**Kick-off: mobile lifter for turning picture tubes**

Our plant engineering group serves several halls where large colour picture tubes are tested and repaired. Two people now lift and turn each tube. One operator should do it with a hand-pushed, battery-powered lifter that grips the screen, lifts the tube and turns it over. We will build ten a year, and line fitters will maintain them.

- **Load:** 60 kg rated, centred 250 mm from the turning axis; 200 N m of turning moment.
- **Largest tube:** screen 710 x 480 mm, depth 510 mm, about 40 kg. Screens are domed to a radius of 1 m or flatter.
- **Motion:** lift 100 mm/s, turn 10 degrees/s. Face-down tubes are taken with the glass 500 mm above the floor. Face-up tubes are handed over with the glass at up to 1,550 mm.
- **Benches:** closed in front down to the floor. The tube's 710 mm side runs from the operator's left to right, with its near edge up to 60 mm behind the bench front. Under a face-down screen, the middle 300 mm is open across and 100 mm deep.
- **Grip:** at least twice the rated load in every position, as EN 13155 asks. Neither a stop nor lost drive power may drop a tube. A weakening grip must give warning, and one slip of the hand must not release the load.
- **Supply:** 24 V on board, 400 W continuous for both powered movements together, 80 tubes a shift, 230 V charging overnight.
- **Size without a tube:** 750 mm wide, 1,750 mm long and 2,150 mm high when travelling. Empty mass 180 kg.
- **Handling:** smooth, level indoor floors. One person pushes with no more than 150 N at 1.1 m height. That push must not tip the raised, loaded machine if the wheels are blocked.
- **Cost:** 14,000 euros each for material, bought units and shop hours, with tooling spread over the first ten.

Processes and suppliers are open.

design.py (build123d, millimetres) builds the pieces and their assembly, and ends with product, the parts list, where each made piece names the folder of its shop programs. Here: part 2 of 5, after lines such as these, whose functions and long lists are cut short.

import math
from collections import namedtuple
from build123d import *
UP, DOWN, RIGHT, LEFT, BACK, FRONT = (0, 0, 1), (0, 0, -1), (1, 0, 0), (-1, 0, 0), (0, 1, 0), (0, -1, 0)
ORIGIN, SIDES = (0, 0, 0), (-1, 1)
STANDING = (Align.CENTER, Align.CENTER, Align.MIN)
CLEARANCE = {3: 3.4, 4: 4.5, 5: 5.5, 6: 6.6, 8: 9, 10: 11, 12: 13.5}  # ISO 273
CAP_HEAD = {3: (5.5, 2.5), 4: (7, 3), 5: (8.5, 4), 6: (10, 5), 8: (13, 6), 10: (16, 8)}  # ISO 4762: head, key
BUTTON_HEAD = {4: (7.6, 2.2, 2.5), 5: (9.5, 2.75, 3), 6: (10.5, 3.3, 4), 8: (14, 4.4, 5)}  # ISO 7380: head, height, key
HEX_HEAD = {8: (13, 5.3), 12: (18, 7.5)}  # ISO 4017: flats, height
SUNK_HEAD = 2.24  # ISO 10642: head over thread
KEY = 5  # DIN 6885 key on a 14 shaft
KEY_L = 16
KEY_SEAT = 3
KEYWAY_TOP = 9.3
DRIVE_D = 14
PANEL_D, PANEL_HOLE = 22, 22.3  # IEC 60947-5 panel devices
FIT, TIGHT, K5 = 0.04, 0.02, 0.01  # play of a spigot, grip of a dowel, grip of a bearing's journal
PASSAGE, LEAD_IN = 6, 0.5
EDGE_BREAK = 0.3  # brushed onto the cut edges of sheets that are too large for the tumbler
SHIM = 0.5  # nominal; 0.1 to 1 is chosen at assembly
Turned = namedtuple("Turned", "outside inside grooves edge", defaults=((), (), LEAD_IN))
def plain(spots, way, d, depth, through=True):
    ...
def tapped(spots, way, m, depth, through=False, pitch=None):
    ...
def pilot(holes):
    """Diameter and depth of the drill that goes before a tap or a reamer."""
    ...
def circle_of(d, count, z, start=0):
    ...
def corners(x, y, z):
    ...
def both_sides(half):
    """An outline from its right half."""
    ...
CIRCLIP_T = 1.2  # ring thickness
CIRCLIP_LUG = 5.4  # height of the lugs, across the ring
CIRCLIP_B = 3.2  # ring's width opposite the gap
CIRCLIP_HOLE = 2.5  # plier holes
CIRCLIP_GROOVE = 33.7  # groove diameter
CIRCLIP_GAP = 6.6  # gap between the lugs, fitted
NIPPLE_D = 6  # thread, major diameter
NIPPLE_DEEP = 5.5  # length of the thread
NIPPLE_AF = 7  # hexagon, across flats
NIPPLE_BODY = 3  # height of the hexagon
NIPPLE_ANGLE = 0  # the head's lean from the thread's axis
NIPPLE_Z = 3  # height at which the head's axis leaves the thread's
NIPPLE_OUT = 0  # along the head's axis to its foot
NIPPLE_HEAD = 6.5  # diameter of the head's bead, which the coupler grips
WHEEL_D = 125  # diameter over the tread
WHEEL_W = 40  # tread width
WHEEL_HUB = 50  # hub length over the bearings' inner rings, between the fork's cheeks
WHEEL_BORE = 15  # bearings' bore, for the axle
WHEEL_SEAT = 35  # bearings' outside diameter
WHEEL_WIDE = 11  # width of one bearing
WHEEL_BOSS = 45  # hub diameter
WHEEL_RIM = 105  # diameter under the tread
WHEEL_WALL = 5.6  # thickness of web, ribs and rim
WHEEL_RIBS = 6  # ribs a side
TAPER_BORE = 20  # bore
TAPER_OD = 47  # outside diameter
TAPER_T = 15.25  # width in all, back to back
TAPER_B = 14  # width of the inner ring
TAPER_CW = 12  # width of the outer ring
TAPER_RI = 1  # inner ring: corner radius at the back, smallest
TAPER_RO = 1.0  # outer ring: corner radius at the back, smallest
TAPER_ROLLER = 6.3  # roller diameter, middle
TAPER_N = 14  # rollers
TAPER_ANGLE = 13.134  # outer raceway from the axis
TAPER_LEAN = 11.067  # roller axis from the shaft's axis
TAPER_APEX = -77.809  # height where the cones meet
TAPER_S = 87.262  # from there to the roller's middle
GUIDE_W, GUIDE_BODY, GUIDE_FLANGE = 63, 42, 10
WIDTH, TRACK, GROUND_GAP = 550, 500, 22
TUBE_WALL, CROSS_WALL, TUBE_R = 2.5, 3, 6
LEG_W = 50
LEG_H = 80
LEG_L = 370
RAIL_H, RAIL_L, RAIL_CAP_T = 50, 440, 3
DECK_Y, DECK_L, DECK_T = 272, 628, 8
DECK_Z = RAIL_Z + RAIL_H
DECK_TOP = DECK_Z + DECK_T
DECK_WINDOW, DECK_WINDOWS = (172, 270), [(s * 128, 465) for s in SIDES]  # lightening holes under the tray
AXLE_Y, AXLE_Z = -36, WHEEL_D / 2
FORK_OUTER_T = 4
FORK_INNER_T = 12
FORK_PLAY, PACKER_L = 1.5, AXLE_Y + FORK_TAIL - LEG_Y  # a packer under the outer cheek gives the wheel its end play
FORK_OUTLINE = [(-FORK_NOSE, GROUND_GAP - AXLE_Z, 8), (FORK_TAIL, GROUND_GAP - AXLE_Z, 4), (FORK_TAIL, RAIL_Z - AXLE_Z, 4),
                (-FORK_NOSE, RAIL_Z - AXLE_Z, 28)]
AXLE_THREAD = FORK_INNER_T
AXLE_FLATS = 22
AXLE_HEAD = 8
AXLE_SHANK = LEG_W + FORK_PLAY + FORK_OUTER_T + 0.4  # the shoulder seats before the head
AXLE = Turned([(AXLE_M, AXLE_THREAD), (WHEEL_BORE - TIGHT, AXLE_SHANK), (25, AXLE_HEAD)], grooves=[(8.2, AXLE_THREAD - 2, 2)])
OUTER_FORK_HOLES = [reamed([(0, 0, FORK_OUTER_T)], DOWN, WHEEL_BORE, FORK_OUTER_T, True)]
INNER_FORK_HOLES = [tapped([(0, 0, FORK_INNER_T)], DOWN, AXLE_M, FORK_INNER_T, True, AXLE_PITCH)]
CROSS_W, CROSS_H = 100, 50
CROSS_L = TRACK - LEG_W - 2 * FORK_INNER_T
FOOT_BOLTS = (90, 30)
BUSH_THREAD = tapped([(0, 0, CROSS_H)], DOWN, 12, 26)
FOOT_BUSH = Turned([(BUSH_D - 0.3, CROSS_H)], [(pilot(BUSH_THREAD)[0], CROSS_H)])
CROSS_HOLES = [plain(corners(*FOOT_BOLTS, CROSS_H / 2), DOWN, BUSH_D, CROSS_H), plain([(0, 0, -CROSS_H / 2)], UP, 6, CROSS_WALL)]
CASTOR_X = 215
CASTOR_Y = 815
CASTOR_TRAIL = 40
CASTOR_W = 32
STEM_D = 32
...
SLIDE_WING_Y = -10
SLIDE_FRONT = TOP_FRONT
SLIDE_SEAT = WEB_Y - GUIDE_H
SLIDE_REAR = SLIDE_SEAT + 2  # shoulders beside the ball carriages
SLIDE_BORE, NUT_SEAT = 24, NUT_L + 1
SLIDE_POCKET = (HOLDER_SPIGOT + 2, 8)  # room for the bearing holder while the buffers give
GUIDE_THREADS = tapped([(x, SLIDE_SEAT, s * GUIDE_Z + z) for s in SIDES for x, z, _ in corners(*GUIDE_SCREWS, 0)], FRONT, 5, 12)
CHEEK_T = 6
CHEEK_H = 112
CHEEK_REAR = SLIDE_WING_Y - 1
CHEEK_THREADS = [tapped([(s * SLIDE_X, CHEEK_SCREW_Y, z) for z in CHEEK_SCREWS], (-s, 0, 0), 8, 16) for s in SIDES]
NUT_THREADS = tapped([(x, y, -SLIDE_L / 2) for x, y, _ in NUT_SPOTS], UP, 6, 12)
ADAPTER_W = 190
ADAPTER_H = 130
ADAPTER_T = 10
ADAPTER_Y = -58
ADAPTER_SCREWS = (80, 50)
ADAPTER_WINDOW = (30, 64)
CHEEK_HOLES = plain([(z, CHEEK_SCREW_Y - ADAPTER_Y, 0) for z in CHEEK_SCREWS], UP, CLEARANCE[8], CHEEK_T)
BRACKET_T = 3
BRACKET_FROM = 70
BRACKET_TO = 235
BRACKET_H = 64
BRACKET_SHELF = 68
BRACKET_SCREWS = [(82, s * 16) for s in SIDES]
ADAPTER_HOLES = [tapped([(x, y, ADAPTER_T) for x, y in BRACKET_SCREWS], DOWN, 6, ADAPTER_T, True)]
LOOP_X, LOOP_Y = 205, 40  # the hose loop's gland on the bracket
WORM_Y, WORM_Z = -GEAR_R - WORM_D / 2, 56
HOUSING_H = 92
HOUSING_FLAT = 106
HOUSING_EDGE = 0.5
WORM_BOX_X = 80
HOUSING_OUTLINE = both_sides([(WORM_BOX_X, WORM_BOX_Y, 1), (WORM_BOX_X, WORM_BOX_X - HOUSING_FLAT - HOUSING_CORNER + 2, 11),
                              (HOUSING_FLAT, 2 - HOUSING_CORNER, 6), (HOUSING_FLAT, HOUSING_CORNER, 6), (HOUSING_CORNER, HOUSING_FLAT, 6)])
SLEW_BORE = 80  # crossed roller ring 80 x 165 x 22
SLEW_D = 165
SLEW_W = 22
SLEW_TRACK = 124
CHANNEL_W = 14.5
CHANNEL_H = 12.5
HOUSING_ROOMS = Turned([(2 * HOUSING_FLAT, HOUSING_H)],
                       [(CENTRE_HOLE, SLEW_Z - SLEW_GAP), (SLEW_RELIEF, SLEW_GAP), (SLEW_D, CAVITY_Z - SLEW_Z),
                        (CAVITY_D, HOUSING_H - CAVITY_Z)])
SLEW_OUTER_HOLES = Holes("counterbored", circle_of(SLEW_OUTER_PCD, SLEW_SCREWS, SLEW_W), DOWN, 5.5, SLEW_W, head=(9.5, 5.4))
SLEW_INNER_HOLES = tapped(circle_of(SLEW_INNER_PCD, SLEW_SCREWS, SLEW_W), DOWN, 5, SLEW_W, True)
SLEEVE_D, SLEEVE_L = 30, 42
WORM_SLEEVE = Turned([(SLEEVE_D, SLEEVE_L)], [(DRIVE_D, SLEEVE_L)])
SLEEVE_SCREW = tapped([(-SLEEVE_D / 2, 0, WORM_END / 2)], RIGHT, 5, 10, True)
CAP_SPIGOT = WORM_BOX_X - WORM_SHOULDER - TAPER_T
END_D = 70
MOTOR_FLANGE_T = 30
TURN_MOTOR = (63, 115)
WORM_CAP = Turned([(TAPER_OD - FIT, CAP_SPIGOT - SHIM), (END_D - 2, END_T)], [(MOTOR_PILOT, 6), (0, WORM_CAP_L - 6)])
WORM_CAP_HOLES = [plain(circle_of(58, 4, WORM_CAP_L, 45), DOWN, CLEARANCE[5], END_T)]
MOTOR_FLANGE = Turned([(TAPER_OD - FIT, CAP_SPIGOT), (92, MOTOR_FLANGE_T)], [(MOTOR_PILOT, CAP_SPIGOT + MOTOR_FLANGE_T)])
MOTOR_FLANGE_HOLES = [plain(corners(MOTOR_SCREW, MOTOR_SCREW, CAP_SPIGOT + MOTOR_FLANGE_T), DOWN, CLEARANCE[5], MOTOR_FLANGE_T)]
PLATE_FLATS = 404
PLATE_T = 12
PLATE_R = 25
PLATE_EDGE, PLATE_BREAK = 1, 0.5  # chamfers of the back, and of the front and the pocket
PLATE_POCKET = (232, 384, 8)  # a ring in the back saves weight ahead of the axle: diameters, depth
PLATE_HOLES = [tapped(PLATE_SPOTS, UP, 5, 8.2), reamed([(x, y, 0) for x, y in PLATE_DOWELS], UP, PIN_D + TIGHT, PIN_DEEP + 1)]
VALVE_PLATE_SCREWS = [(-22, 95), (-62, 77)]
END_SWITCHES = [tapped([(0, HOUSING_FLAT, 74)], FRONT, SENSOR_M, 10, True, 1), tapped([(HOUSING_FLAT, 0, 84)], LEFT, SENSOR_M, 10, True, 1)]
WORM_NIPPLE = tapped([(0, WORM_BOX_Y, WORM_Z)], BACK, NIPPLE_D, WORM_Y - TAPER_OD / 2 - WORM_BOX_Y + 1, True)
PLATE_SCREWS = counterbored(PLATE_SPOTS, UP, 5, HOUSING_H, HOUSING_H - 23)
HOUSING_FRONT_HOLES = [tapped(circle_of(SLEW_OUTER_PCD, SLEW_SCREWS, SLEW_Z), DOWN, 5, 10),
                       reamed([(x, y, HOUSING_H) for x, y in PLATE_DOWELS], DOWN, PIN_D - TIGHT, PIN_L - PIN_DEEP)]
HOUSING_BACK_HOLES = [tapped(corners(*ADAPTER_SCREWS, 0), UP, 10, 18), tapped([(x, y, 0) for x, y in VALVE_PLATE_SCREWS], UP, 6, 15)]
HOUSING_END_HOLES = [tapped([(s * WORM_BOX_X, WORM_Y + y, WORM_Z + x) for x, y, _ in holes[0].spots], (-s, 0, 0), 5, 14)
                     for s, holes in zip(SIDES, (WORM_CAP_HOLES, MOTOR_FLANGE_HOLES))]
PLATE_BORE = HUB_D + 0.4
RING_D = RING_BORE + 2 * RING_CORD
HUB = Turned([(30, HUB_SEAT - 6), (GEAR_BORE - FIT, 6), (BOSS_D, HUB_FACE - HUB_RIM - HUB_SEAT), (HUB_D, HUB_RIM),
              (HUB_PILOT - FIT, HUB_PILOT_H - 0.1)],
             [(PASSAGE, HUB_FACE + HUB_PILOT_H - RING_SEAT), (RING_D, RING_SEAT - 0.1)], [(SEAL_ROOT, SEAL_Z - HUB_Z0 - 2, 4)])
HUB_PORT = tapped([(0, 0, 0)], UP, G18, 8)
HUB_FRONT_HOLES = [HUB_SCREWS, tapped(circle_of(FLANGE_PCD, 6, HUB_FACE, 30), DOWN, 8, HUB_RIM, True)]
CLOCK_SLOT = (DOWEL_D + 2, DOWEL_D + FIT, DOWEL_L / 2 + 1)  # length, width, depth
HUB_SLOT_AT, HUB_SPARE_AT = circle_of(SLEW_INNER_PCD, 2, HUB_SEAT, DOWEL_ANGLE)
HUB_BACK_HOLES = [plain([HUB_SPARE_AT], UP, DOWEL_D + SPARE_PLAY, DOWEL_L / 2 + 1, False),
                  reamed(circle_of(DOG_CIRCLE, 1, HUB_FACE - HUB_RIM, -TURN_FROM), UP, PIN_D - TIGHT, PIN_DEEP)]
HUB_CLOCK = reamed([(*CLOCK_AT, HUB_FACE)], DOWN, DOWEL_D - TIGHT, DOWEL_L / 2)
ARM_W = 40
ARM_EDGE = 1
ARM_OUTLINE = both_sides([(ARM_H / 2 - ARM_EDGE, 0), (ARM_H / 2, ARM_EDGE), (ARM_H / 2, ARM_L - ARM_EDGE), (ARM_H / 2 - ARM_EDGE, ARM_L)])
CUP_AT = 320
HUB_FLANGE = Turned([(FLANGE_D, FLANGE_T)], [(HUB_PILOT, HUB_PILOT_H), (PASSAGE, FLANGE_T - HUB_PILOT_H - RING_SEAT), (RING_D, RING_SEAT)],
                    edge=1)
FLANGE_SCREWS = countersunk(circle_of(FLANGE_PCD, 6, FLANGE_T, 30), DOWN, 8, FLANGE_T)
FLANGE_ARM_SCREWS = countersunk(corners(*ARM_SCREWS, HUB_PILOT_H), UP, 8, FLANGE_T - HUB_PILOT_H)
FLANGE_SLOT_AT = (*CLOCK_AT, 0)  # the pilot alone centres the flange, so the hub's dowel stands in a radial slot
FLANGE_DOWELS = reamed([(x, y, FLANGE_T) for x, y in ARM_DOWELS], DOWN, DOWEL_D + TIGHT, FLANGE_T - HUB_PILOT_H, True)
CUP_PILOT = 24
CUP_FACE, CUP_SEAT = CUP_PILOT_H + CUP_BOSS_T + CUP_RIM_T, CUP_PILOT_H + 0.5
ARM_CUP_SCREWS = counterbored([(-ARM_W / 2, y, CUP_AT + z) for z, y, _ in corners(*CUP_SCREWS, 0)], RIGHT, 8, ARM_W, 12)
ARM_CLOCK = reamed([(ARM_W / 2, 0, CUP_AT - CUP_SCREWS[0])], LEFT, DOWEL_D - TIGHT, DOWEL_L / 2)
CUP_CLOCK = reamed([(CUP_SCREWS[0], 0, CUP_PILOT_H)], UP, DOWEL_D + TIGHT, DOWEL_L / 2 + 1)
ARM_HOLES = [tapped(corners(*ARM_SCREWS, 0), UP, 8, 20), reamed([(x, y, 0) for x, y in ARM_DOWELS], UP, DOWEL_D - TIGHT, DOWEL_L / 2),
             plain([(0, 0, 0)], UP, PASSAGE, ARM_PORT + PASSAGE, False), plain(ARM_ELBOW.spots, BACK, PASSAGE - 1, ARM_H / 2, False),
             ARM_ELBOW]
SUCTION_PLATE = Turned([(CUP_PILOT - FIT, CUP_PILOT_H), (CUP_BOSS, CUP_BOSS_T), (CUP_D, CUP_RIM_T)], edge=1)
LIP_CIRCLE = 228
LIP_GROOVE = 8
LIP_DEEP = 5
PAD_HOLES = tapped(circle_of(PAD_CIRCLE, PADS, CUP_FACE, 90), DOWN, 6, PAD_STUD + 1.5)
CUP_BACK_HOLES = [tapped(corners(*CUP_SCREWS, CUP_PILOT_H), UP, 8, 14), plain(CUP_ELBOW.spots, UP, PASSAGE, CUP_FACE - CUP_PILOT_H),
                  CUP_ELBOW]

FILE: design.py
# ---------------------------------------------------------------- valve plate, measured from the turning axis
VALVE_PLATE_T, HOSE_Z = 5, 12
BEACON_AT, BEACON_SCREWS = (-234, 34), (-9, 9)
BEACON_Z, BEACON_THREADS = 33, tapped([(0, y, 0) for y in BEACON_SCREWS], UP, 4, 7, True)
VALVE_PLATE_OUTLINE = [(-297, 95, 10), (BEACON_AT[0] - 14, 95, 3), (BEACON_AT[0] - 14, 16, 4), (BEACON_AT[0] + 14, 16, 4),
                       (BEACON_AT[0] + 14, 95, 3), (-100, 95, 10), (-72, 67, 5), (-12, 67, 5), (-12, 115, 10),
                       (-56, 170, 10), (-56, 268, 4), (-297, 268, 4)]

# What the plate carries
GRIP_AT, READY_AT = (-267, 220), (-267, 184)
HEAD_BOX, HEAD_BOX_SIZE = Device(-217, 130, 120), (160, 70, 55)
HEAD_BOX_PLUGS, PLUG_L = [(y, z) for z in (9, 22, 35) for y in (-14, 0, 14)][:8], 14
SWITCH, GAUGE = Device(-223, 190, 18), Device(-167, 187, 18)
VALVE = Device(-118, 225, 68, 90)
FILTER = Device(-187, 260, 50)
TEE_Y = 240
TEES = [(GAUGE.x, TEE_Y), (SWITCH.x, TEE_Y)]
CHECK_AT = (-64, 244)
TEE_EYE = (-13, -13)
TEE_ARM = 19
CHECK_L = 58
FILTER_L = 96
FILTER_RISE = 28
VALVE_PORTS = {"tank": ((33, -22, HOSE_Z), RIGHT), "cup": ((15, 21, HOSE_Z), BACK), "vent": ((-3, -25.3, HOSE_Z), LEFT)}
CHECK_CLIP_Y = 259
VALVE_FRONT_SCREWS = tapped([*lug_spots(VALVE, VALVE_PLATE_T), *lug_spots(FILTER, VALVE_PLATE_T),
                             *[(x + TEE_EYE[0], y + TEE_EYE[1], VALVE_PLATE_T) for x, y in TEES],
                             (CHECK_AT[0] - CLIP_REACH, CHECK_CLIP_Y, VALVE_PLATE_T)], DOWN, 4, VALVE_PLATE_T, True)
VALVE_BACK_SCREWS = plain([*[p for device in (HEAD_BOX, SWITCH, GAUGE) for p in lug_spots(device, 0)],
                           *[(BEACON_AT[0], BEACON_AT[1] + y, 0) for y in BEACON_SCREWS]], UP, CLEARANCE[4], VALVE_PLATE_T)

SCREEN_W = 476
SCREEN_L = 706
SCREEN_CORNER = 40
SCREEN_R = 3500
SKIRT = 124
FRIT = 6
SCREEN_OFF = 47
BAND_FROM, BAND_TO = 36, 100
FUNNEL = [(SKIRT, SCREEN_W, SCREEN_L, SCREEN_CORNER), (160, 456, 682, 58), (203, 406, 602, 78), (248, 330, 470, 88), (286, 240, 318, 82),
          (309, 176, 212, 68), (328, 108, 116, 48)]  # z, width, length, corner
YOKE = [(62, 322), (42, 338), (28, 357), (19.5, 382), (16.5, 410), (16, 435)]  # radius, z
NECK_D, NECK_END, ANODE_AT = 26, 505, (-140, 0, 250)


# ================================================================ features
def toward(at, way, across=None):
    """A place whose z points along way."""
    return Location(Plane(at, x_dir=across, z_dir=way))


def outline(points):
    """A face through corners (x, y) or (x, y, radius)."""
    turning = sum(a[0] * b[1] - a[1] * b[0] for a, b in zip(points, [*points[1:], points[0]]))
    with BuildSketch(mode=Mode.PRIVATE) as shape:
        Polygon(*[p[:2] for p in (points if turning > 0 else points[::-1])], align=None)
        for x, y, radius in [p for p in points if len(p) == 3]:
            fillet(shape.vertices().sort_by_distance((x, y, 0))[0], radius)
    return shape.sketch


def folded(path, t, r=BEND_R):
    """The section of a sheet t thick whose middle follows a path of square corners."""
    runs = [(Vector(b) - Vector(a)).normalized() for a, b in zip(path, path[1:])]
    edges = []
    for side in SIDES:
        normals = [Vector(-run.Y, run.X) * side * t / 2 for run in runs]
        bends = [(*tuple(Vector(p) + m + n)[:2], r if a.cross(b).Z * side > 0 else r + t)
                 for p, a, b, m, n in zip(path[1:], runs, runs[1:], normals, normals[1:])]
        edges += [tuple(Vector(path[0]) + normals[0])[:2], *bends, tuple(Vector(path[-1]) + normals[-1])[:2]][::side]
    return outline(edges)


def contour(steps, edge, inner=False):
    """Points (radius, z) along turned steps, with every proud corner broken."""
    out, z, points = -1 if inner else 1, 0, []
    for k, (d, length) in enumerate(steps):
        for at, along, neighbour in ((z, 1, k - 1), (z + length, -1, k + 1)):
            rise = out * (d - steps[neighbour][0]) / 2 if 0 <= neighbour < len(steps) else math.inf
            c = min(edge, rise / 2, length / 3) if rise > 0 and d > (RING_D if inner else 0) else 0
            points += [(d / 2 - out * c, at), (d / 2, at + along * c)][::along] if c else [(d / 2, at)]
        z += length
    return points


def spin(points, mode=Mode.ADD):
    """Revolves corners (radius, z) about z."""
    revolve(Plane.XZ * outline(points), Axis.Z, mode=mode)


def turn(shape):
    length = sum(step[1] for step in shape.outside)
    spin(contour(shape.outside, shape.edge) + contour(shape.inside or [(0, length)], shape.edge, True)[::-1])
    for d, z, width in shape.grooves:
        spin([(d / 2, z), (d / 2 + 5, z), (d / 2 + 5, z + width), (d / 2, z + width)], Mode.SUBTRACT)


def drill(*tables):
    for holes in tables:
        with Locations(*[toward(p, holes.way) for p in holes.spots]):
            Cylinder(holes.d / 2, holes.depth, align=STANDING, mode=Mode.SUBTRACT)
            if holes.kind in ("tapped", "reamed") and not holes.through:
                Cylinder(pilot(holes)[0] / 2, pilot(holes)[1], align=STANDING, mode=Mode.SUBTRACT)
            if holes.kind == "countersunk":
                Cone(holes.head[0] / 2, holes.d / 2, (holes.head[0] - holes.d) / 2, align=STANDING, mode=Mode.SUBTRACT)
            if holes.kind == "counterbored":
                Cylinder(holes.head[0] / 2, holes.head[1], align=STANDING, mode=Mode.SUBTRACT)


def boss(d, length, at=(0, 0, 0), way=UP, mode=Mode.ADD):
    with Locations(toward(at, way)):
        Cylinder(d / 2, length, align=STANDING, mode=mode)


def bore(d, length, at=(0, 0, 0), way=UP):
    boss(d, length, at, way, Mode.SUBTRACT)


def pad(w, l, h, at=(0, 0, 0), r=0, mode=Mode.ADD):
    """A block that stands on at, with its upright edges rounded."""
    with BuildSketch(Plane(at), mode=Mode.PRIVATE) as plan:
        RectangleRounded(w, l, r) if r else Rectangle(w, l)
    extrude(plan.sketch, h, mode=mode)


def pocket(w, l, h, at=(0, 0, 0), r=0):
    pad(w, l, h, at, r, Mode.SUBTRACT)


def hexagon(flats, length, plane=Plane.XY, mode=Mode.ADD):
    with BuildSketch(plane, mode=Mode.PRIVATE) as plan:
        RegularPolygon(flats / 2, 6, major_radius=False)
    extrude(plan.sketch, length, mode=mode)


def key_seat(z):
    """The seat of a parallel key on the +x side of a drive shaft."""
    with BuildSketch(Plane.YZ.offset(DRIVE_D / 2 - KEY_SEAT), mode=Mode.PRIVATE) as plan:
        with Locations((0, z)):
            SlotOverall(KEY_L, KEY, rotation=90)
    extrude(plan.sketch, KEY, mode=Mode.SUBTRACT)


def keyway(length):
    pocket(KEYWAY_TOP, KEY, length, (KEYWAY_TOP / 2, 0, 0))


def clock_slot(at):
    """A dowel's slot that rises from at and points at the z axis."""
    with BuildSketch(Plane(at, x_dir=(*at[:2], 0), z_dir=UP), mode=Mode.PRIVATE) as plan:
        SlotOverall(*CLOCK_SLOT[:2])
    extrude(plan.sketch, CLOCK_SLOT[2], mode=Mode.SUBTRACT)


def break_edges(sheet, t):
    """Breaks both edges of every cut face of a sheet t thick."""
    across = sheet.edges().filter_by(lambda edge: abs(edge.length - t) < 0.001)
    cut = sheet.faces().filter_by(lambda face: any(edge in across for edge in face.edges()))
    chamfer([edge for face in cut for edge in face.edges() if edge not in across], EDGE_BREAK)


def lugs(device, width):
    """The foot of a bought device, with a screw hole at each end."""
    pad(device.span + 12, width, LUG_T, r=3)
    drill(plain(circle_of(device.span, 2, 0), UP, CLEARANCE[4], LUG_T))


def inserts(device):
    """Two brass inserts in the back of a bought device."""
    return tapped(circle_of(device.span, 2, 0), UP, 4, 7, True)


def box_tube(plane, w, h, length, wall=TUBE_WALL):
    with BuildSketch(plane, mode=Mode.PRIVATE) as section:
        RectangleRounded(w, h, TUBE_R)
        RectangleRounded(w - 2 * wall, h - 2 * wall, TUBE_R - wall, mode=Mode.SUBTRACT)
    extrude(section.sketch, length / 2, both=True)


def make_turned(shape, *holes):
    with BuildPart() as piece:
        turn(shape)
        drill(*holes)
    return piece.part


def make_plate(points, t, *holes):
    with BuildPart() as piece:
        extrude(outline(points), t)
        drill(*holes)
    return piece.part


# ================================================================ chassis
def make_leg():
    with BuildPart() as leg:
        box_tube(Plane.XZ, LEG_W, LEG_H, LEG_L)
    return leg.part


def make_side_rail():
    with BuildPart() as rail:
        box_tube(Plane.XZ, LEG_W, RAIL_H, RAIL_L)
        drill(*RAIL_HOLES)
    return rail.part


def make_rail_cap():
    with BuildPart() as cap:
        pad(LEG_W - 1, RAIL_H - 1, RAIL_CAP_T, r=TUBE_R)
    return cap.part


def make_leg_cap():
    with BuildPart() as cap:
        pad(LEG_W - 1, LEG_H - 1, RAIL_CAP_T, r=TUBE_R)
    return cap.part


def make_cross_member():
    with BuildPart() as member:
        box_tube(Plane.YZ, CROSS_W, CROSS_H, CROSS_L, CROSS_WALL)
        drill(*CROSS_HOLES)
    return member.part


def make_foot_bush():
    return make_turned(FOOT_BUSH, BUSH_THREAD)


def make_outer_fork_cheek():
    return make_plate(FORK_OUTLINE, FORK_OUTER_T, *OUTER_FORK_HOLES)


def make_fork_packer():
    with BuildPart() as packer:
        pad(PACKER_L, LEG_H - 2 * TUBE_R, FORK_PLAY, r=2)
    return packer.part


def make_inner_fork_cheek():
    return make_plate(FORK_OUTLINE, FORK_INNER_T, *INNER_FORK_HOLES)


def make_wheel_axle():
    with BuildPart() as axle:
        turn(AXLE)
        hexagon(AXLE_FLATS, AXLE_THREAD + AXLE_SHANK + AXLE_HEAD, mode=Mode.INTERSECT)
    return axle.part


def make_deck(brushed=True):
    with BuildPart() as deck:
        pad(WIDTH, DECK_L, DECK_T, (0, DECK_L / 2, 0), 4)
        for at in on_deck(DECK_WINDOWS):
            pocket(*DECK_WINDOW, -DECK_T, at, 25)
        drill(plain(on_deck([(s * CASTOR_X, CASTOR_Y) for s in SIDES]), DOWN, SOCKET_SPIGOT, DECK_T),
              plain(on_deck([DECK_GROMMET]), DOWN, GROMMET_HOLE, DECK_T))
        if brushed:
            break_edges(deck, DECK_T)
        drill(*DECK_HOLES)
    return deck.part


def make_castor_socket():
    return make_turned(CASTOR_SOCKET, *SOCKET_HOLES)


def make_brake_rod():
    with BuildPart() as rod:
        hexagon(ROD_FLATS, ROD_TO - ROD_FROM, Plane.YZ.offset(ROD_FROM))
        drill(*ROD_HOLES)
    return rod.part


def make_pedal_hub():
    with BuildPart() as hub:
        turn(PEDAL_HUB)
        hexagon(PEDAL_FLATS, PEDAL_HUB_L, mode=Mode.SUBTRACT)
        drill(PEDAL_SCREW)
    return hub.part


def make_pedal_plate():
    return make_plate(PEDAL_OUTLINE, PEDAL_T)


def make_battery_tray(brushed=True):
    setback = BEND_R + SHEET
    with BuildPart() as lip:
        extrude(Plane.YZ * folded([(SHEET / 2, LIP_H), (SHEET / 2, SHEET / 2), (2 * setback, SHEET / 2)], SHEET), LIP_W / 2, both=True)
        fillet(lip.edges().filter_by(Axis.Y).group_by(Axis.Z)[-1], 5)
        if brushed:
            break_edges(lip, SHEET)
    with BuildPart() as tray:
        pad(TRAY_W, TRAY_L - setback, SHEET, (0, (TRAY_L + setback) / 2, 0), 5)
        if brushed:
            break_edges(tray, SHEET)
        add(lip.part)
        drill(plain([(x, y - DECK_Y, 0) for x, y in CLAMP_BOLTS + TRAY_BOLTS], UP, CLEARANCE[8], SHEET),
              plain([(x, y - DECK_Y, 0) for x, y in BOX_SPOTS], UP, CLEARANCE[5], SHEET))
    return tray.part


def make_tray_clamp():
    with BuildPart() as clamp:
        Box(CLAMP_W, CLAMP_L, CLAMP_H)
        drill(*CLAMP_HOLES)
    return clamp.part


def make_battery_cradle():
    return make_plate(CRADLE_OUTLINE, CRADLE_T, plain([(CASTOR_Y - BATTERY_Y, ROD_Z - DECK_TOP, 0)], UP, CAM_D, CRADLE_T))


def make_battery_strap():
    with BuildPart() as strap:
        path = both_sides([(-STRAP_HALF - STRAP_FOOT, SHEET / 2), (-STRAP_HALF, SHEET / 2), (-STRAP_HALF, STRAP_H + SHEET / 2)])
        extrude(Plane.XZ * folded(path, SHEET), STRAP_W / 2, both=True)
        drill(plain([(x, 0, 0) for x, _ in STRAP_BOLTS], UP, CLEARANCE[8], SHEET))
    return strap.part


# ================================================================ cabinet
def make_cabinet_shell():
    wall, rear = (WIDTH - SHEET) / 2, CABINET_D - SHEET / 2
    sole_l, sole_y, rise = SOLE_TO - SOLE_FROM, (SOLE_FROM + SOLE_TO) / 2, BEND_R + 2 * SHEET
    with BuildPart() as shell:
        extrude(folded(both_sides([(WIDTH / 2 - CABINET_RETURN, rear), (wall, rear), (wall, SHEET / 2)]), SHEET), CABINET_H)
        for s in SIDES:
            pocket(2 * SHEET, sole_l + 2 * RELIEF, rise, (s * wall, sole_y, 0))
            extrude(Plane.XZ.offset(-sole_y) * folded([(s * wall, rise), (s * wall, SHEET / 2), (s * (WIDTH / 2 - SOLE_W), SHEET / 2)],
                                                      SHEET), sole_l / 2, both=True)
            drill(plain([(s * WIDTH / 2, BAR_Y - CABINET_Y, z) for z in BAR_SCREWS], (-s, 0, 0), CLEARANCE[6], SHEET))
        drill(plain([(x, y - CABINET_Y, 0) for x, y in CABINET_BOLTS], UP, CLEARANCE[8], SHEET),
              plain([(x, CABINET_D, CABINET_H / 2 + z) for x, z in DOOR_SCREWS], FRONT, CLINCH_HOLE, SHEET),
              plain([(x, 0, z - DECK_TOP) for x, z in GEAR_POSTS], BACK, CLEARANCE[6], SHEET))
        bore(GLAND_M + 0.3, SHEET, (GLAND_AT[0], 0, GLAND_AT[1] - DECK_TOP), BACK)
        bore(CAM_D, SHEET, (WIDTH / 2, CASTOR_Y - CABINET_Y, ROD_Z - DECK_TOP), LEFT)
        bore(CLEARANCE[6], SHEET, (-WIDTH / 2, SHELL_EARTH[0] - CABINET_Y, SHELL_EARTH[1] - DECK_TOP), RIGHT)
        pocket(2 * SHEET, *INLET_CUT, (-wall, INLET_AT[0] - CABINET_Y, INLET_AT[1] - INLET_CUT[1] / 2 - DECK_TOP))
    return shell.part


def make_cabinet_top(brushed=True):
    cutouts = [(PANEL_HOLE, [*RELEASE_AT, RESET_AT, KEY_AT, STOP_AT]), (LEVER_M + 0.3, [LEVER_AT]), (METER_D + 0.3, [METER_AT]),
               (CONDUIT_M + 0.3, [OUTLET_AT])]
    with BuildPart() as top:
        with BuildSketch():
            RectangleRounded(WIDTH, CABINET_D, BEND_R + SHEET, align=(Align.CENTER, Align.MIN))
            with Locations(*[(s * (BAR_X + BAR_D / 2), BAR_Y - CABINET_Y) for s in SIDES]):
                SlotCenterToCenter(BAR_D, BAR_D + 0.6, mode=Mode.SUBTRACT)
            for d, spots in cutouts:
                with Locations(*[(x, y - CABINET_Y) for x, y in spots]):
                    Circle(d / 2, mode=Mode.SUBTRACT)
        extrude(amount=PANEL_T)
        if brushed:
            break_edges(top, PANEL_T)
    return top.part


def make_cabinet_door(brushed=True):
    with BuildPart() as door:
        with BuildSketch():
            RectangleRounded(DOOR_W, DOOR_H, 6)
            with Locations(*DOOR_SCREWS, DOOR_EARTH):
                Circle(CLEARANCE[6] / 2, mode=Mode.SUBTRACT)
            with Locations((0, -VENT_Z), (0, VENT_Z)), GridLocations(VENT_L + 20, VENT_PITCH, 3, 4):
                SlotOverall(VENT_L, VENT_W, mode=Mode.SUBTRACT)
        extrude(amount=DOOR_T)
        if brushed:
            break_edges(door, DOOR_T)
    return door.part


def make_gear_plate():
    with BuildPart() as plate:
        pad(GEAR_W, GEAR_H, GEAR_T, r=6)
        bore(CLEARANCE[6], GEAR_T, (*PLATE_EARTH, 0))
        drill(plain([(-x, z - GEAR_Z, 0) for x, z in GEAR_POSTS], UP, CLEARANCE[6], GEAR_T), GEAR_SCREWS, BOARD_POSTS)
        bore(GROMMET_HOLE, GEAR_T, (-GLAND_AT[0], GLAND_AT[1] - GEAR_Z, 0))
    return plate.part


def make_push_bar():
    with BuildPart() as bar:
        boss(BAR_D, BAR_L)
        bore(BAR_D - 2 * BAR_WALL, BAR_L)
        drill(*BAR_HOLES)
    return bar.part


def make_lever_rod():
    return make_turned(LEVER_ROD)


def make_interface_board():
    with BuildPart() as board:
        pad(BOARD_W, BOARD_H, BOARD_T)
        drill(plain([(x, y, 0) for x, y in BOARD_HOLES], UP, 3.2, BOARD_T))
    return board.part


# ================================================================ mast
def make_foot_plate():
    return make_plate(FOOT_OUTLINE, FOOT_T, plain(corners(*FOOT_BOLTS, 0), UP, CLEARANCE[12], FOOT_T), GEARBOX_SCREWS, GEARBOX_PILOT,
                      FOOT_DOWELS)


def make_foot_cheek():
    with BuildPart() as cheek:
        extrude(outline(FOOT_CHEEK), FOOT_CHEEK_T)
        lead_in = outline([(FOOT_CHEEK_H - FOOT_LEAD_IN, 0), (FOOT_CHEEK_H, 0), (FOOT_CHEEK_H, FOOT_LEAD_IN)])
        extrude(Plane.YZ * lead_in, FOOT_CHEEK_W, both=True, mode=Mode.SUBTRACT)
        drill(*FOOT_CHEEK_HOLES)
    return cheek.part


def make_foot_shim():
    # It fills the gap between a welded cheek and the mast
    return make_plate(FOOT_CHEEK, SHIM, plain([(y, z, 0) for y, z in FOOT_SCREWS], UP, CLEARANCE[10], SHIM))


def make_foot_rib():
    return make_plate(FOOT_RIB, FOOT_RIB_T)


def make_mast():
    with BuildPart() as mast:
        with BuildSketch():
            add(outline(MAST_SECTION))
            add(outline(MAST_CHAMBER), mode=Mode.SUBTRACT)
            with Locations(*PORTS):
                Circle(PORT_D / 2, mode=Mode.SUBTRACT)
        extrude(amount=MAST_L)
        pocket(SEAT_W, 2 * SEAT_DEEP, MAST_L, (0, WEB_Y - SEAT_DEEP, 0))
        with BuildSketch(Plane.XZ.offset(-MAST_BACK)):  # the motor passes through the box
            RectangleRounded(NOTCH_W, 2 * NOTCH_H, NOTCH_R)
        extrude(amount=NOTCH_DEEP, mode=Mode.SUBTRACT)
        drill(*MAST_HOLES)
    return mast.part


def make_cover_strip():
    with BuildPart() as strip:
        extrude(outline(STRIP_SECTION), STRIP_L)
        with BuildSketch(Plane.XZ), Locations((0, STRIP_VENT_Z)):
            SlotOverall(DRAIN_W, DRAIN_H)
        extrude(amount=-STRIP_T, mode=Mode.SUBTRACT)
        drill(*STRIP_HOLES)
    return strip.part


def make_lower_block():
    with BuildPart() as block:
        extrude(outline(BLOCK_OUTLINE), BLOCK_T)
        bore(BLOCK_BORE, BLOCK_T)
        bore(FOOT_BEARING[1], BLOCK_SEAT)
        bore(CIRCLIP_GROOVE, CLIP_SLOT, (0, 0, CLIP_Z))
        chamfer(block.faces().sort_by(Axis.Z)[0].inner_wires()[0].edges(), LEAD_IN)
        drill(*BLOCK_HOLES)
    return block.part


def make_top_plate():
    with BuildPart() as plate:
        extrude(outline(TOP_OUTLINE), TOP_T)
        bore(TOP_BORE, TOP_T)
        bore(HOLDER_SPIGOT, HOLDER_PILOT + CELL_FLOAT)
        chamfer(plate.faces().sort_by(Axis.Z)[0].inner_wires()[0].edges(), LEAD_IN)
        drill(TOP_CORNER_HOLES, TOP_CENTRE_HOLES, TOP_BUFFER_HOLES, *TOP_EDGE_HOLES)
    return plate.part


def make_bearing_holder():
    with BuildPart() as holder:
        turn(HOLDER)
        pocket(CELL_SLOT, HOLDER_D, HOLDER_D, (0, HOLDER_D / 2, CELL_SLOT_Z))
        drill(*HOLDER_HOLES)
    return holder.part


def make_screw_spacer():
    return make_turned(SPACER)


def make_mast_cap():
    w, d, middle = MAST_W + 2 * CAP_PLAY, MAST_BACK - CAP_FRONT + 2 * CAP_PLAY, (0, (CAP_FRONT + MAST_BACK) / 2, 0)
    with BuildPart() as cap:
        pad(w + 2 * CAP_WALL, d + 2 * CAP_WALL, CAP_H, middle, 3 + CAP_WALL)
        fillet(cap.edges().group_by(Axis.Z)[-1], 3)
        pocket(w, d, CAP_H - CAP_WALL, middle, 3)
        for s in SIDES:
            seat = (s * MAST_W / 2, CAP_SCREW_Y, MAST_TOP + TOP_T / 2 + CAP_H - CAP_TOP)
            boss(10, CAP_WALL, seat, (s, 0, 0))
            bore(CLEARANCE[4], 2 * CAP_WALL, seat, (s, 0, 0))
        x, y, z = ACCESS_HOLES[1].spots[1]
        pocket(ACCESS_D + 8, 4 * CAP_WALL, -CAP_H, (x, y, MAST_Z + z + ACCESS_D / 2 + 4 + CAP_H - CAP_TOP))  # clears the hole plug
    return cap.part


def hood_threads(d, length):
    return [tapped([(s * d / 2, 0, length - HOOD_LAP / 2)], (-s, 0, 0), 4, 7.5, True) for s in SIDES]


def make_brake_hood(d):
    """A cup over the brake of a motor of diameter d, with a duct that takes the brake's leads into the motor's plug."""
    r, duct_w, duct_y = d / 2 + HOOD_PLAY + HOOD_WALL, MOTOR_PLUG[0] + 2 * HOOD_PLAY, d / 2 + 17
    with BuildPart() as hood:
        spin([(0, -HOOD_LAP), (r, -HOOD_LAP), (r, HOOD_ROOM + HOOD_WALL, 5), (0, HOOD_ROOM + HOOD_WALL)])
        pad(duct_w + 2 * HOOD_WALL, duct_y, HOOD_LAP + 20 + HOOD_WALL, (0, duct_y / 2, -HOOD_LAP), 2)
        for s in SIDES:
            boss(10, HOOD_WALL + 1, (s * d / 2, 0, -HOOD_LAP / 2), (s, 0, 0))
            bore(CLEARANCE[4], d, (0, 0, -HOOD_LAP / 2), (s, 0, 0))
        spin([(0, -HOOD_LAP), (r - HOOD_WALL + 1, -HOOD_LAP), (r - HOOD_WALL, 1 - HOOD_LAP), (r - HOOD_WALL, 0), (d / 2 - 2, 0),
              (d / 2 - 2, HOOD_ROOM, 2), (0, HOOD_ROOM)], Mode.SUBTRACT)
        pocket(duct_w, duct_y - HOOD_WALL, HOOD_LAP + 20, (0, (duct_y - HOOD_WALL) / 2, -HOOD_LAP))
        pocket(duct_w, d, HOOD_LAP - 2 + HOOD_PLAY, (0, d / 2, -HOOD_LAP))
    return hood.part


def make_lift_brake_hood():
    return make_brake_hood(LIFT_MOTOR[0])


def make_turn_brake_hood():
    return make_brake_hood(TURN_MOTOR[0])

# ================================================================ carriage
def make_slide():
    with BuildPart() as slide:
        extrude(outline(both_sides([(SLIDE_X, SLIDE_FRONT), (SLIDE_X, SLIDE_WING_Y), (SLIDE_WING_X, SLIDE_WING_Y), (SLIDE_WING_X, SLIDE_REAR),
                                    (GUIDE_W / 2, SLIDE_REAR), (GUIDE_W / 2, SLIDE_SEAT)])), SLIDE_L / 2, both=True)
        bore(SLIDE_BORE, SLIDE_L, (0, 0, -SLIDE_L / 2))
        bore(NUT_D, NUT_SEAT, (0, 0, -SLIDE_L / 2))
        bore(*SLIDE_POCKET, (0, 0, SLIDE_L / 2), DOWN)
        chamfer(slide.faces().sort_by(Axis.Z)[0].inner_wires()[0].edges(), LEAD_IN)
        drill(GUIDE_THREADS, *CHEEK_THREADS, NUT_THREADS)
    return slide.part


def make_carriage_cheek():
    points = both_sides([(CHEEK_H / 2, 0), (CHEEK_H / 2, CHEEK_REAR - ADAPTER_Y, 4)])
    return make_plate(points, CHEEK_T, CHEEK_HOLES)


def make_cheek_shim():
    # It fills the gap between a welded cheek and the slide
    points = both_sides([(CHEEK_H / 2, SLIDE_FRONT - ADAPTER_Y, 2), (CHEEK_H / 2, CHEEK_REAR - ADAPTER_Y, 4)])
    return make_plate(points, SHIM, CHEEK_HOLES)


def make_adapter_plate():
    with BuildPart() as plate:
        pad(ADAPTER_W, ADAPTER_H, ADAPTER_T, r=8)
        pocket(*ADAPTER_WINDOW, ADAPTER_T, r=12)
        drill(plain(corners(*ADAPTER_SCREWS, 0), UP, CLEARANCE[10], ADAPTER_T), *ADAPTER_HOLES)
    return plate.part


def make_conduit_bracket():
    low = (BRACKET_T - BRACKET_H) / 2
    with BuildPart() as bracket:
        section = folded([(BRACKET_T / 2, BRACKET_H / 2), (BRACKET_T / 2, low), (BRACKET_SHELF, low)], BRACKET_T, BRACKET_T)
        extrude(Plane.YZ.offset(BRACKET_FROM) * section, BRACKET_TO - BRACKET_FROM)
        chamfer(bracket.edges().filter_by(Axis.Z).group_by(Axis.Y)[-1].sort_by(Axis.X)[0], 45)
        fillet(bracket.edges().filter_by(Axis.Z).group_by(Axis.Y)[-1].sort_by(Axis.X)[-1], 12)
        drill(plain([(x, 0, z) for x, z in BRACKET_SCREWS], BACK, CLEARANCE[6], BRACKET_T))
        bore(CONDUIT_M + 0.3, BRACKET_T, (LOOP_X, LOOP_Y, -BRACKET_H / 2))
    return bracket.part


# ================================================================ turning unit
def make_gear_housing():
    with BuildPart() as housing:
        extrude(outline(HOUSING_OUTLINE), HOUSING_H)
        chamfer(housing.edges().filter_by(Plane.XY), HOUSING_EDGE)
        spin([(0, 0), *contour(HOUSING_ROOMS.inside, HOUSING_ROOMS.edge, True), (0, HOUSING_H)], Mode.SUBTRACT)
        bore(TAPER_OD, 2 * WORM_BOX_X, (-WORM_BOX_X, WORM_Y, WORM_Z), RIGHT)
        with Locations(*[toward((s * WORM_BOX_X, WORM_Y, WORM_Z), (-s, 0, 0)) for s in SIDES]):  # lead-ins of the bearing seats
            Cone(TAPER_OD / 2 + LEAD_IN, TAPER_OD / 2, LEAD_IN, align=STANDING, mode=Mode.SUBTRACT)
        pocket(CHANNEL_W, HOUSING_FLAT, CHANNEL_H, (0, HOUSING_FLAT / 2, 0))  # way for the vacuum hose
        drill(PLATE_SCREWS, *HOUSING_FRONT_HOLES, *HOUSING_BACK_HOLES, *HOUSING_END_HOLES, *END_SWITCHES, WORM_NIPPLE)
    return housing.part


def make_worm_sleeve():
    with BuildPart() as sleeve:
        turn(WORM_SLEEVE)
        keyway(SLEEVE_L)
        drill(SLEEVE_SCREW)
    return sleeve.part


def make_worm_cap():
    return make_turned(WORM_CAP, *WORM_CAP_HOLES)


def make_motor_flange():
    with BuildPart() as flange:
        turn(MOTOR_FLANGE)
        pad(END_D, END_D, CAP_SPIGOT + MOTOR_FLANGE_T, mode=Mode.INTERSECT)
        drill(*MOTOR_FLANGE_HOLES)
    return flange.part


def head_plate_plan():
    with BuildSketch(mode=Mode.PRIVATE) as plan:
        RegularPolygon(PLATE_FLATS / 2, 8, major_radius=False, rotation=22.5)
        fillet(plan.vertices(), PLATE_R)
    return plan.sketch


def make_head_plate():
    with BuildPart() as plate:
        extrude(head_plate_plan(), PLATE_T)
        bore(PLATE_BORE, PLATE_T)
        chamfer(plate.edges().group_by(Axis.Z)[0], PLATE_EDGE)
        chamfer(plate.edges().group_by(Axis.Z)[-1], PLATE_BREAK)
        with BuildSketch():
            Circle(PLATE_POCKET[1] / 2)
            Circle(PLATE_POCKET[0] / 2, mode=Mode.SUBTRACT)
        extrude(amount=PLATE_POCKET[2], mode=Mode.SUBTRACT)
        chamfer(plate.edges(Select.LAST).group_by(Axis.Z)[0], PLATE_BREAK)
        drill(*PLATE_HOLES)
    return plate.part


def make_hub():
    with BuildPart() as hub:
        turn(HUB)
        drill(HUB_PORT, HUB_CLOCK, *HUB_FRONT_HOLES, *HUB_BACK_HOLES)
        clock_slot(HUB_SLOT_AT)
    return hub.part


def make_hub_flange():
    with BuildPart() as flange:
        turn(HUB_FLANGE)
        drill(FLANGE_SCREWS, FLANGE_ARM_SCREWS, FLANGE_DOWELS)
        clock_slot(FLANGE_SLOT_AT)
    return flange.part


def make_arm():
    with BuildPart() as arm:
        extrude(Plane.YZ * outline(ARM_OUTLINE), ARM_W / 2, both=True)
        chamfer(arm.edges().filter_by(Plane.YZ), ARM_EDGE)
        bore(CUP_PILOT, CUP_SEAT, (ARM_W / 2, 0, CUP_AT), LEFT)
        drill(ARM_CUP_SCREWS, ARM_CLOCK, *ARM_HOLES)
        chamfer(arm.faces().sort_by(Axis.X)[0].edges().filter_by(GeomType.CIRCLE), LEAD_IN)  # mouths of the counterbores
    return arm.part


def make_suction_plate():
    with BuildPart() as plate:
        turn(SUCTION_PLATE)
        with BuildSketch(Plane.XY.offset(CUP_FACE)):
            Circle((LIP_CIRCLE + LIP_GROOVE) / 2)
            Circle((LIP_CIRCLE - LIP_GROOVE) / 2, mode=Mode.SUBTRACT)
        extrude(amount=-LIP_DEEP, mode=Mode.SUBTRACT)
        drill(PAD_HOLES, CUP_CLOCK, *CUP_BACK_HOLES)
    return plate.part


def make_valve_plate():
    return make_plate(VALVE_PLATE_OUTLINE, VALVE_PLATE_T, VALVE_FRONT_SCREWS, VALVE_BACK_SCREWS,
                      plain([(*GRIP_AT, 0), (*READY_AT, 0)], UP, PANEL_HOLE, VALVE_PLATE_T),
                      plain([(x, y, 0) for x, y in VALVE_PLATE_SCREWS], UP, CLEARANCE[6], VALVE_PLATE_T))


# ================================================================ standard parts
def make_cap_screw(m, length):
    head, key = CAP_HEAD[m]
    with BuildPart() as screw:
        spin([(0, -length), (0.4 * m, -length), (m / 2, 0.1 * m - length), (m / 2, 0), (head / 2, 0), (head / 2, 0.9 * m), (0.45 * head, m),
              (0, m)])
        hexagon(key, m, Plane.XY.offset(0.45 * m), Mode.SUBTRACT)
    return screw.part


def make_button_screw(m, length):
    head, high, key = BUTTON_HEAD[m]
    with BuildPart() as screw:
        spin([(0, -length), (0.4 * m, -length), (m / 2, 0.1 * m - length), (m / 2, 0), (head / 2, 0), (head / 2, 0.2 * high),
              (0.38 * head, 0.7 * high), (0.23 * head, high), (0, high)])
        hexagon(key, high, Plane.XY.offset(0.4 * high), Mode.SUBTRACT)
    return screw.part


def make_sunk_screw(m, length):
    with BuildPart() as screw:
        spin([(0, -length), (0.4 * m, -length), (m / 2, 0.1 * m - length), (m / 2, (1 - SUNK_HEAD) * m / 2), (SUNK_HEAD * m / 2, 0),
              (0, 0)])
        hexagon(BUTTON_HEAD[m][2], -0.44 * m, mode=Mode.SUBTRACT)
    return screw.part


def make_hex_bolt(m, length):
    with BuildPart() as bolt:
        hexagon(*HEX_HEAD[m])
        boss(m, length, way=DOWN)
    return bolt.part


def make_set_screw(m, length):
    with BuildPart() as screw:
        boss(m, length, way=DOWN)
        chamfer(screw.edges().sort_by(Axis.Z)[0], 0.6)
        hexagon(m / 2, -0.4 * length, mode=Mode.SUBTRACT)
    return screw.part


def make_nut(m, flats, high):
    with BuildPart() as nut:
        hexagon(flats, high)
        bore(m, high)
    return nut.part


def make_lock_nut(m, flats, high):
    with BuildPart() as nut:
        hexagon(flats, high)
        boss(0.94 * flats, high + 0.3 * m)  # collar with the nylon ring
        bore(m, high + 0.3 * m)
    return nut.part


def make_ring(inside, outside, high):
    with BuildPart() as ring:
        boss(outside, high)
        bore(inside, high)
    return ring.part


def make_clinch_nut():
    with BuildPart() as nut:
        spin([(2.5, -0.9), (CLINCH_HOLE / 2, -0.9), (CLINCH_HOLE / 2, 0), (4.35, 0), (4.35, 2), (2.5, 2)])
    return nut.part


def make_board_post():
    with BuildPart() as post:
        hexagon(5.5, BOARD_POST)
        boss(3, 5, way=DOWN)
        bore(3, 6, (0, 0, BOARD_POST), DOWN)
    return post.part


def make_dowel(d, length):
    return make_turned(Turned([(d, length)], edge=0.1 * d))


def make_key():
    """It lies in its seat on a shaft along z."""
    with BuildPart() as key:
        with BuildSketch(Plane.YZ.offset(DRIVE_D / 2 - KEY_SEAT)):
            SlotOverall(KEY_L, KEY, rotation=90)
        extrude(amount=KEY)
    return key.part


def make_circlip_ring():
    outer = CIRCLIP_GROOVE / 2  # it presses on the groove's floor
    reach, across = outer - CIRCLIP_LUG + CIRCLIP_HOLE, CIRCLIP_GAP / 2 + CIRCLIP_HOLE  # a plier hole from the middle of the ring, and of the gap
    turn = math.asin(across / reach)
    with BuildPart() as ring:
        with BuildSketch() as flat:
            Circle(outer + CIRCLIP_B)
            with Locations((0, -0.2 * CIRCLIP_B)):
                Circle(outer - 0.8 * CIRCLIP_B, mode=Mode.SUBTRACT)  # off centre: the ring thins towards its lugs
            with Locations(Location((0, 0, 0), (0, 0, math.degrees(turn)))):
                with Locations((-CIRCLIP_GAP / 4, -outer)):
                    Rectangle(2 * CIRCLIP_HOLE + CIRCLIP_GAP / 2, 2 * CIRCLIP_LUG)
            mirror(about=Plane.YZ)
            Circle(outer, mode=Mode.INTERSECT)
            Rectangle(CIRCLIP_GAP, 2 * outer, align=(Align.CENTER, Align.MAX), mode=Mode.SUBTRACT)
            fillet(flat.vertices(), 0.2 * CIRCLIP_B)
            with Locations(*[(side * across, -reach * math.cos(turn)) for side in (-1, 1)]):
                Circle(CIRCLIP_HOLE / 2, mode=Mode.SUBTRACT)  # for the pliers
        extrude(amount=CIRCLIP_T)
    return ring.part


def make_o_ring(inside, cord):
    with BuildPart() as ring:
        Torus((inside + cord) / 2, cord / 2)
    return ring.part


def ball_track(r, width):
    return [(r, 0), (r, 0.3 * width), (r + 0.2 * width, 0.5 * width), (r, 0.7 * width), (r, width)]


def make_inner_ring(d, outside, width):
    with BuildPart() as ring:
        spin([(d / 2, 0), *ball_track(d / 2 + 0.16 * (outside - d), width), (d / 2, width)])
    return ring.part


def make_outer_ring(d, outside, width):
    return make_turned(Turned([(outside, width)], [(d + 0.32 * (outside - d) + 0.1, width)], edge=0.3))


def make_taper_outer_ring():
    slope = math.tan(math.radians(TAPER_ANGLE))
    with BuildPart() as ring:
        Cylinder(TAPER_OD / 2, TAPER_CW, align=(Align.CENTER, Align.CENTER, Align.MIN))
        fillet(ring.edges().filter_by(GeomType.CIRCLE).sort_by(Axis.Z)[0], TAPER_RO)
        Cone(0.04 - TAPER_APEX * slope, 0.04 + (TAPER_CW - TAPER_APEX) * slope, TAPER_CW, align=(Align.CENTER, Align.CENTER, Align.MIN),
             mode=Mode.SUBTRACT)
    return ring.part


def make_taper_inner_ring():
    half = math.radians(TAPER_ANGLE - TAPER_LEAN)  # the roller's own taper
    slope = math.tan(math.radians(TAPER_LEAN) - half)
    long = 0.68 * TAPER_B
    low, high = TAPER_T - 0.87 * TAPER_B, TAPER_T - 0.19 * TAPER_B  # the raceway lies between two ribs
    r_low, r_high = (low - TAPER_APEX) * slope + 0.05, (high - TAPER_APEX) * slope + 0.05
    cage = (TAPER_BORE + TAPER_OD) / 4 + 0.2 * TAPER_ROLLER
    flare = 0.41 * TAPER_B * math.tan(math.radians(TAPER_LEAN))
    with BuildPart() as ring:
        with Locations((0, 0, (low + high) / 2)):
            Cone(cage - flare, cage + flare, 0.82 * TAPER_B)
            Cone(cage - flare - 0.12 * TAPER_ROLLER, cage + flare - 0.12 * TAPER_ROLLER, 0.82 * TAPER_B, mode=Mode.SUBTRACT)
        with Locations(*[Rot(0, 0, 360 * k / TAPER_N) * Pos(0, 0, TAPER_APEX) * Rot(0, TAPER_LEAN, 0) * Pos(0, 0, TAPER_S)
                         for k in range(TAPER_N)]):
            Cone((TAPER_S - long / 2) * math.tan(half), (TAPER_S + long / 2) * math.tan(half), long)
        with BuildSketch(Plane.XZ):
            Polygon((TAPER_BORE / 2, TAPER_T - TAPER_B), (r_low + 0.12 * TAPER_ROLLER, TAPER_T - TAPER_B),
                    (r_low + 0.12 * TAPER_ROLLER, low), (r_low, low), (r_high, high),
                    (r_high + 0.35 * TAPER_ROLLER, high), (r_high + 0.35 * TAPER_ROLLER, TAPER_T), (TAPER_BORE / 2, TAPER_T), align=None)
        revolve(axis=Axis.Z)
        fillet(ring.edges().filter_by(GeomType.CIRCLE).group_by(Axis.Z)[-1].sort_by(SortBy.RADIUS)[0], TAPER_RI)
    return ring.part


def make_slewing_outer_ring():
    r, middle = SLEW_TRACK / 2 + 0.05, SLEW_W / 2
    with BuildPart() as ring:
        spin([(r, 0), (SLEW_D / 2, 0, 1), (SLEW_D / 2, SLEW_W, 1), (r, SLEW_W), (r, middle + 6), (r + 6, middle), (r, middle - 6)])
        drill(SLEW_OUTER_HOLES)
    return ring.part


def make_slewing_inner_ring():
    r, middle = SLEW_TRACK / 2, SLEW_W / 2
    with BuildPart() as ring:
        spin([(SLEW_BORE / 2, 0, 1), (r, 0), (r, middle - 6), (r + 6, middle), (r, middle + 6), (r, SLEW_W), (SLEW_BORE / 2, SLEW_W, 1)])
        drill(SLEW_INNER_HOLES)
    return ring.part


def make_buffer(d, high, m, stud):
    with BuildPart() as buffer:
        spin([(0, -stud), (m / 2, -stud), (m / 2, 0), (d / 2, 0), (d / 2, high, 2), (0, high)])
    return buffer.part


def make_grommet(hole, panel):
    with BuildPart() as grommet:
        r = hole / 2
        spin([(r - 2.5, -2), (r + 3, -2, 1), (r + 3, 0), (r, 0), (r, panel), (r + 1, panel), (r - 1, panel + 2), (r - 2.5, panel + 2)])
    return grommet.part


def make_p_clip():
    with BuildPart() as clip:
        pad(CLIP_REACH + 6, 12, LUG_T, ((CLIP_REACH + 6) / 2, 0, 0))
        boss(CLIP_D + 4, 12, (0, -6, HOSE_Z), BACK)
        bore(CLIP_D, 12, (0, -6, HOSE_Z), BACK)
        bore(CLEARANCE[4], LUG_T, (CLIP_REACH, 0, 0))
    return clip.part


def make_hole_plug():
    r = ACCESS_D / 2
    with BuildPart() as plug:
        spin([(0, 0), (r - 1, 0), (r - 1, -6), (r - 0.4, -6), (r + 0.4, -MAST_WALL - 0.6), (r - 0.05, -MAST_WALL), (r - 0.05, 0),
              (r + 2.5, 0), (r + 2.5, 1.5, 1), (0, 1.5)])
        with Locations((0, 0, -3.5)), PolarLocations(r, 6):  # slots between the fingers
            Box(4, 2, 6, mode=Mode.SUBTRACT)
    return plug.part


def make_grease_nipple():
    lean = math.radians(NIPPLE_ANGLE)
    along = (math.sin(lean), 0, math.cos(lean))
    with BuildPart() as nipple:
        Cylinder(NIPPLE_D / 2, NIPPLE_DEEP, align=(Align.CENTER, Align.CENTER, Align.MAX))
        chamfer(nipple.edges().group_by(Axis.Z)[0], 0.6)
        with BuildSketch():
            RegularPolygon(NIPPLE_AF / 2, 6, major_radius=False, rotation=30)  # a flat faces +x
        extrude(amount=NIPPLE_BODY)
        with BuildSketch(Plane(origin=(0, 0, NIPPLE_Z), x_dir=(along[2], 0, -along[0]), z_dir=(0, -1, 0))):  # half the head
            f = NIPPLE_OUT
            Polygon((0, 0), (3, 0), (3, f), (2.45, f + 1.4), (2.45, f + 2.8), (NIPPLE_HEAD / 2, f + 3.8), (NIPPLE_HEAD / 2, f + 4.9), (1.6, f + 7.5), (0, f + 7.5), align=None)
        revolve(axis=Axis((0, 0, NIPPLE_Z), along))
        with Locations(Plane(origin=(0, 0, NIPPLE_Z), x_dir=(along[2], 0, -along[0]), z_dir=along).offset(NIPPLE_OUT + 7.5)):
            Cylinder(1, 1, mode=Mode.SUBTRACT)
            with Locations((0, 0, -0.9)):
                Sphere(0.9)  # the ball that closes it
        with Locations((0, 0, -NIPPLE_DEEP)):
            Cylinder(1.25, NIPPLE_DEEP + NIPPLE_Z, align=(Align.CENTER, Align.CENTER, Align.MIN), mode=Mode.SUBTRACT)
    return nipple.part


def make_cable_gland():
    with BuildPart() as gland:
        spin([(8.5, -GLAND_THREAD), (GLAND_M / 2, -GLAND_THREAD), (GLAND_M / 2, 7), (15, 7), (15, 30, 5), (8.5, 30)])
        hexagon(30, 5)
        bore(17, 5)
    return gland.part


def make_conduit_gland():
    with BuildPart() as gland:
        spin([(0, -11), (CONDUIT_M / 2, -11), (CONDUIT_M / 2, 0), (16.5, 0), (16.5, CONDUIT_GRIP, 2), (0, CONDUIT_GRIP)])
        hexagon(34, 7)
        bore(CONDUIT_BORE, CONDUIT_GRIP + 11, (0, 0, -11))
        bore(CONDUIT_D + 0.5, 20, (0, 0, CONDUIT_GRIP), DOWN)
    return gland.part


def make_conduit_elbow():
    mouth = (CONDUIT_BEND, 0, CONDUIT_BEND + 5)
    with BuildPart() as elbow:
        with BuildSketch(Plane.XY.offset(5)):
            Circle(CONDUIT_D / 2)
            Circle(CONDUIT_BORE / 2, mode=Mode.SUBTRACT)
        revolve(axis=Axis((CONDUIT_BEND, 0, 5), BACK), revolution_arc=90)
        spin([(CONDUIT_BORE / 2, -11), (CONDUIT_M / 2, -11), (CONDUIT_M / 2, 0), (17, 0), (17, 5), (CONDUIT_BORE / 2, 5)])
        boss(33, 22, mouth, RIGHT)
        bore(CONDUIT_BORE, 22, mouth, RIGHT)
        bore(CONDUIT_D + 0.5, 20, Vector(mouth) + (2, 0, 0), RIGHT)
    return elbow.part


def make_tube_plug():
    with BuildPart() as plug:
        spin([(0, -12), (BAR_D / 2 - BAR_WALL - 1, -12), (BAR_D / 2 - BAR_WALL + 0.04, -10), (BAR_D / 2 - BAR_WALL + 0.04, 0),
              (BAR_D / 2, 0), (BAR_D / 2, 5, 4), (0, 5)])
    return plug.part


def make_ball_knob():
    with BuildPart() as knob:  # DIN 319 E40; ball and brass insert are one solid
        with Locations((0, 0, 17)):
            Sphere(20)
        bore(40, 5, way=DOWN)
        bore(10, 15)
    return knob.part


# ================================================================ bought wheels
def make_wheel_centre():
    inside = WHEEL_RIM / 2 - WHEEL_WALL
    with BuildPart() as centre:
        with Locations((0, 0, WHEEL_HUB / 2)):
            Cylinder(WHEEL_RIM / 2, WHEEL_W)
            Cylinder(inside, WHEEL_W, mode=Mode.SUBTRACT)
            Cylinder(inside + 0.1, WHEEL_WALL)  # web
            if WHEEL_RIBS:
                with PolarLocations((inside + WHEEL_BOSS / 2) / 2, WHEEL_RIBS):
                    Box(inside - WHEEL_BOSS / 2 + 2, WHEEL_WALL * 0.8, WHEEL_W * 0.7)
            Cylinder(WHEEL_BOSS / 2, WHEEL_HUB - 1)
            Cylinder(WHEEL_SEAT / 2 - 2, WHEEL_HUB, mode=Mode.SUBTRACT)
        with Locations((0, 0, (0.5 + WHEEL_WIDE) / 2), (0, 0, WHEEL_HUB - (0.5 + WHEEL_WIDE) / 2)):
            Cylinder(WHEEL_SEAT / 2, WHEEL_WIDE + 0.5, mode=Mode.SUBTRACT)  # bearing seats
    return centre.part


def make_wheel_tread():
    with BuildPart() as tread:
        with Locations((0, 0, WHEEL_HUB / 2)):
            Cylinder(WHEEL_D / 2, WHEEL_W)
            fillet(tread.edges(), 3)
            Cylinder(WHEEL_RIM / 2, WHEEL_W, mode=Mode.SUBTRACT)
    return tread.part


def make_wheel_bearings():
    with BuildPart() as bearings:
        with Locations((0, 0, WHEEL_HUB / 2)):
            Cylinder(WHEEL_BORE / 2 + 2.5, WHEEL_HUB)  # inner rings and the spacer tube between them
        with Locations((0, 0, 0.5 + WHEEL_WIDE / 2), (0, 0, WHEEL_HUB - 0.5 - WHEEL_WIDE / 2)):
            Cylinder(WHEEL_SEAT / 2, WHEEL_WIDE - 0.6)
            Cylinder(WHEEL_SEAT / 2 - 2.5, WHEEL_WIDE, mode=Mode.SUBTRACT)
            Cylinder(WHEEL_SEAT / 2 - 2.4, WHEEL_WIDE - 2)  # shields, set back between the rings
            Cylinder(WHEEL_BORE / 2 + 2.5, WHEEL_WIDE)
        with Locations((0, 0, WHEEL_HUB / 2)):
            Cylinder(WHEEL_BORE / 2, WHEEL_HUB, mode=Mode.SUBTRACT)
    return bearings.part


def make_castor_stem():
    with BuildPart() as stem:
        spin([(0, -14), (10, -14), (10, -6), (25, -6), (25, 0), ((STEM_D - FIT) / 2, 0), ((STEM_D - FIT) / 2, STEM_L - 1),
              (STEM_D / 2 - 1, STEM_L), (0, STEM_L)])
        bore(CAM_D, STEM_D, (-STEM_D / 2, 0, CAM_Z), RIGHT)
    return stem.part


def make_castor_cam():
    with BuildPart() as cam:
        boss(CAM_D - 0.1, 24, (-12, 0, 0), RIGHT)
        hexagon(PEDAL_FLATS, 24, Plane.YZ.offset(-12), Mode.SUBTRACT)
    return cam.part


def make_castor_fork():
    axle = AXLE_Z - DECK_Z
    with BuildPart() as fork:
        extrude(Plane.YZ * outline([(-26, -12), (34, -12, 8), (CASTOR_TRAIL + 18, axle - 14, 12), (CASTOR_TRAIL - 10, axle - 14, 12),
                                    (-26, -30, 8)]), CASTOR_W / 2 + 5, both=True)
        boss(60, 16, (0, 0, -6.05), DOWN)
        pocket(CASTOR_W + 4.2, WHEEL_D + 20, WHEEL_D, (0, 0, -22.05 - WHEEL_D))
        bore(20.1, 14.1, way=DOWN)
        boss(12, CASTOR_W + 16, (-CASTOR_W / 2 - 8, CASTOR_TRAIL, axle), RIGHT)
    return fork.part
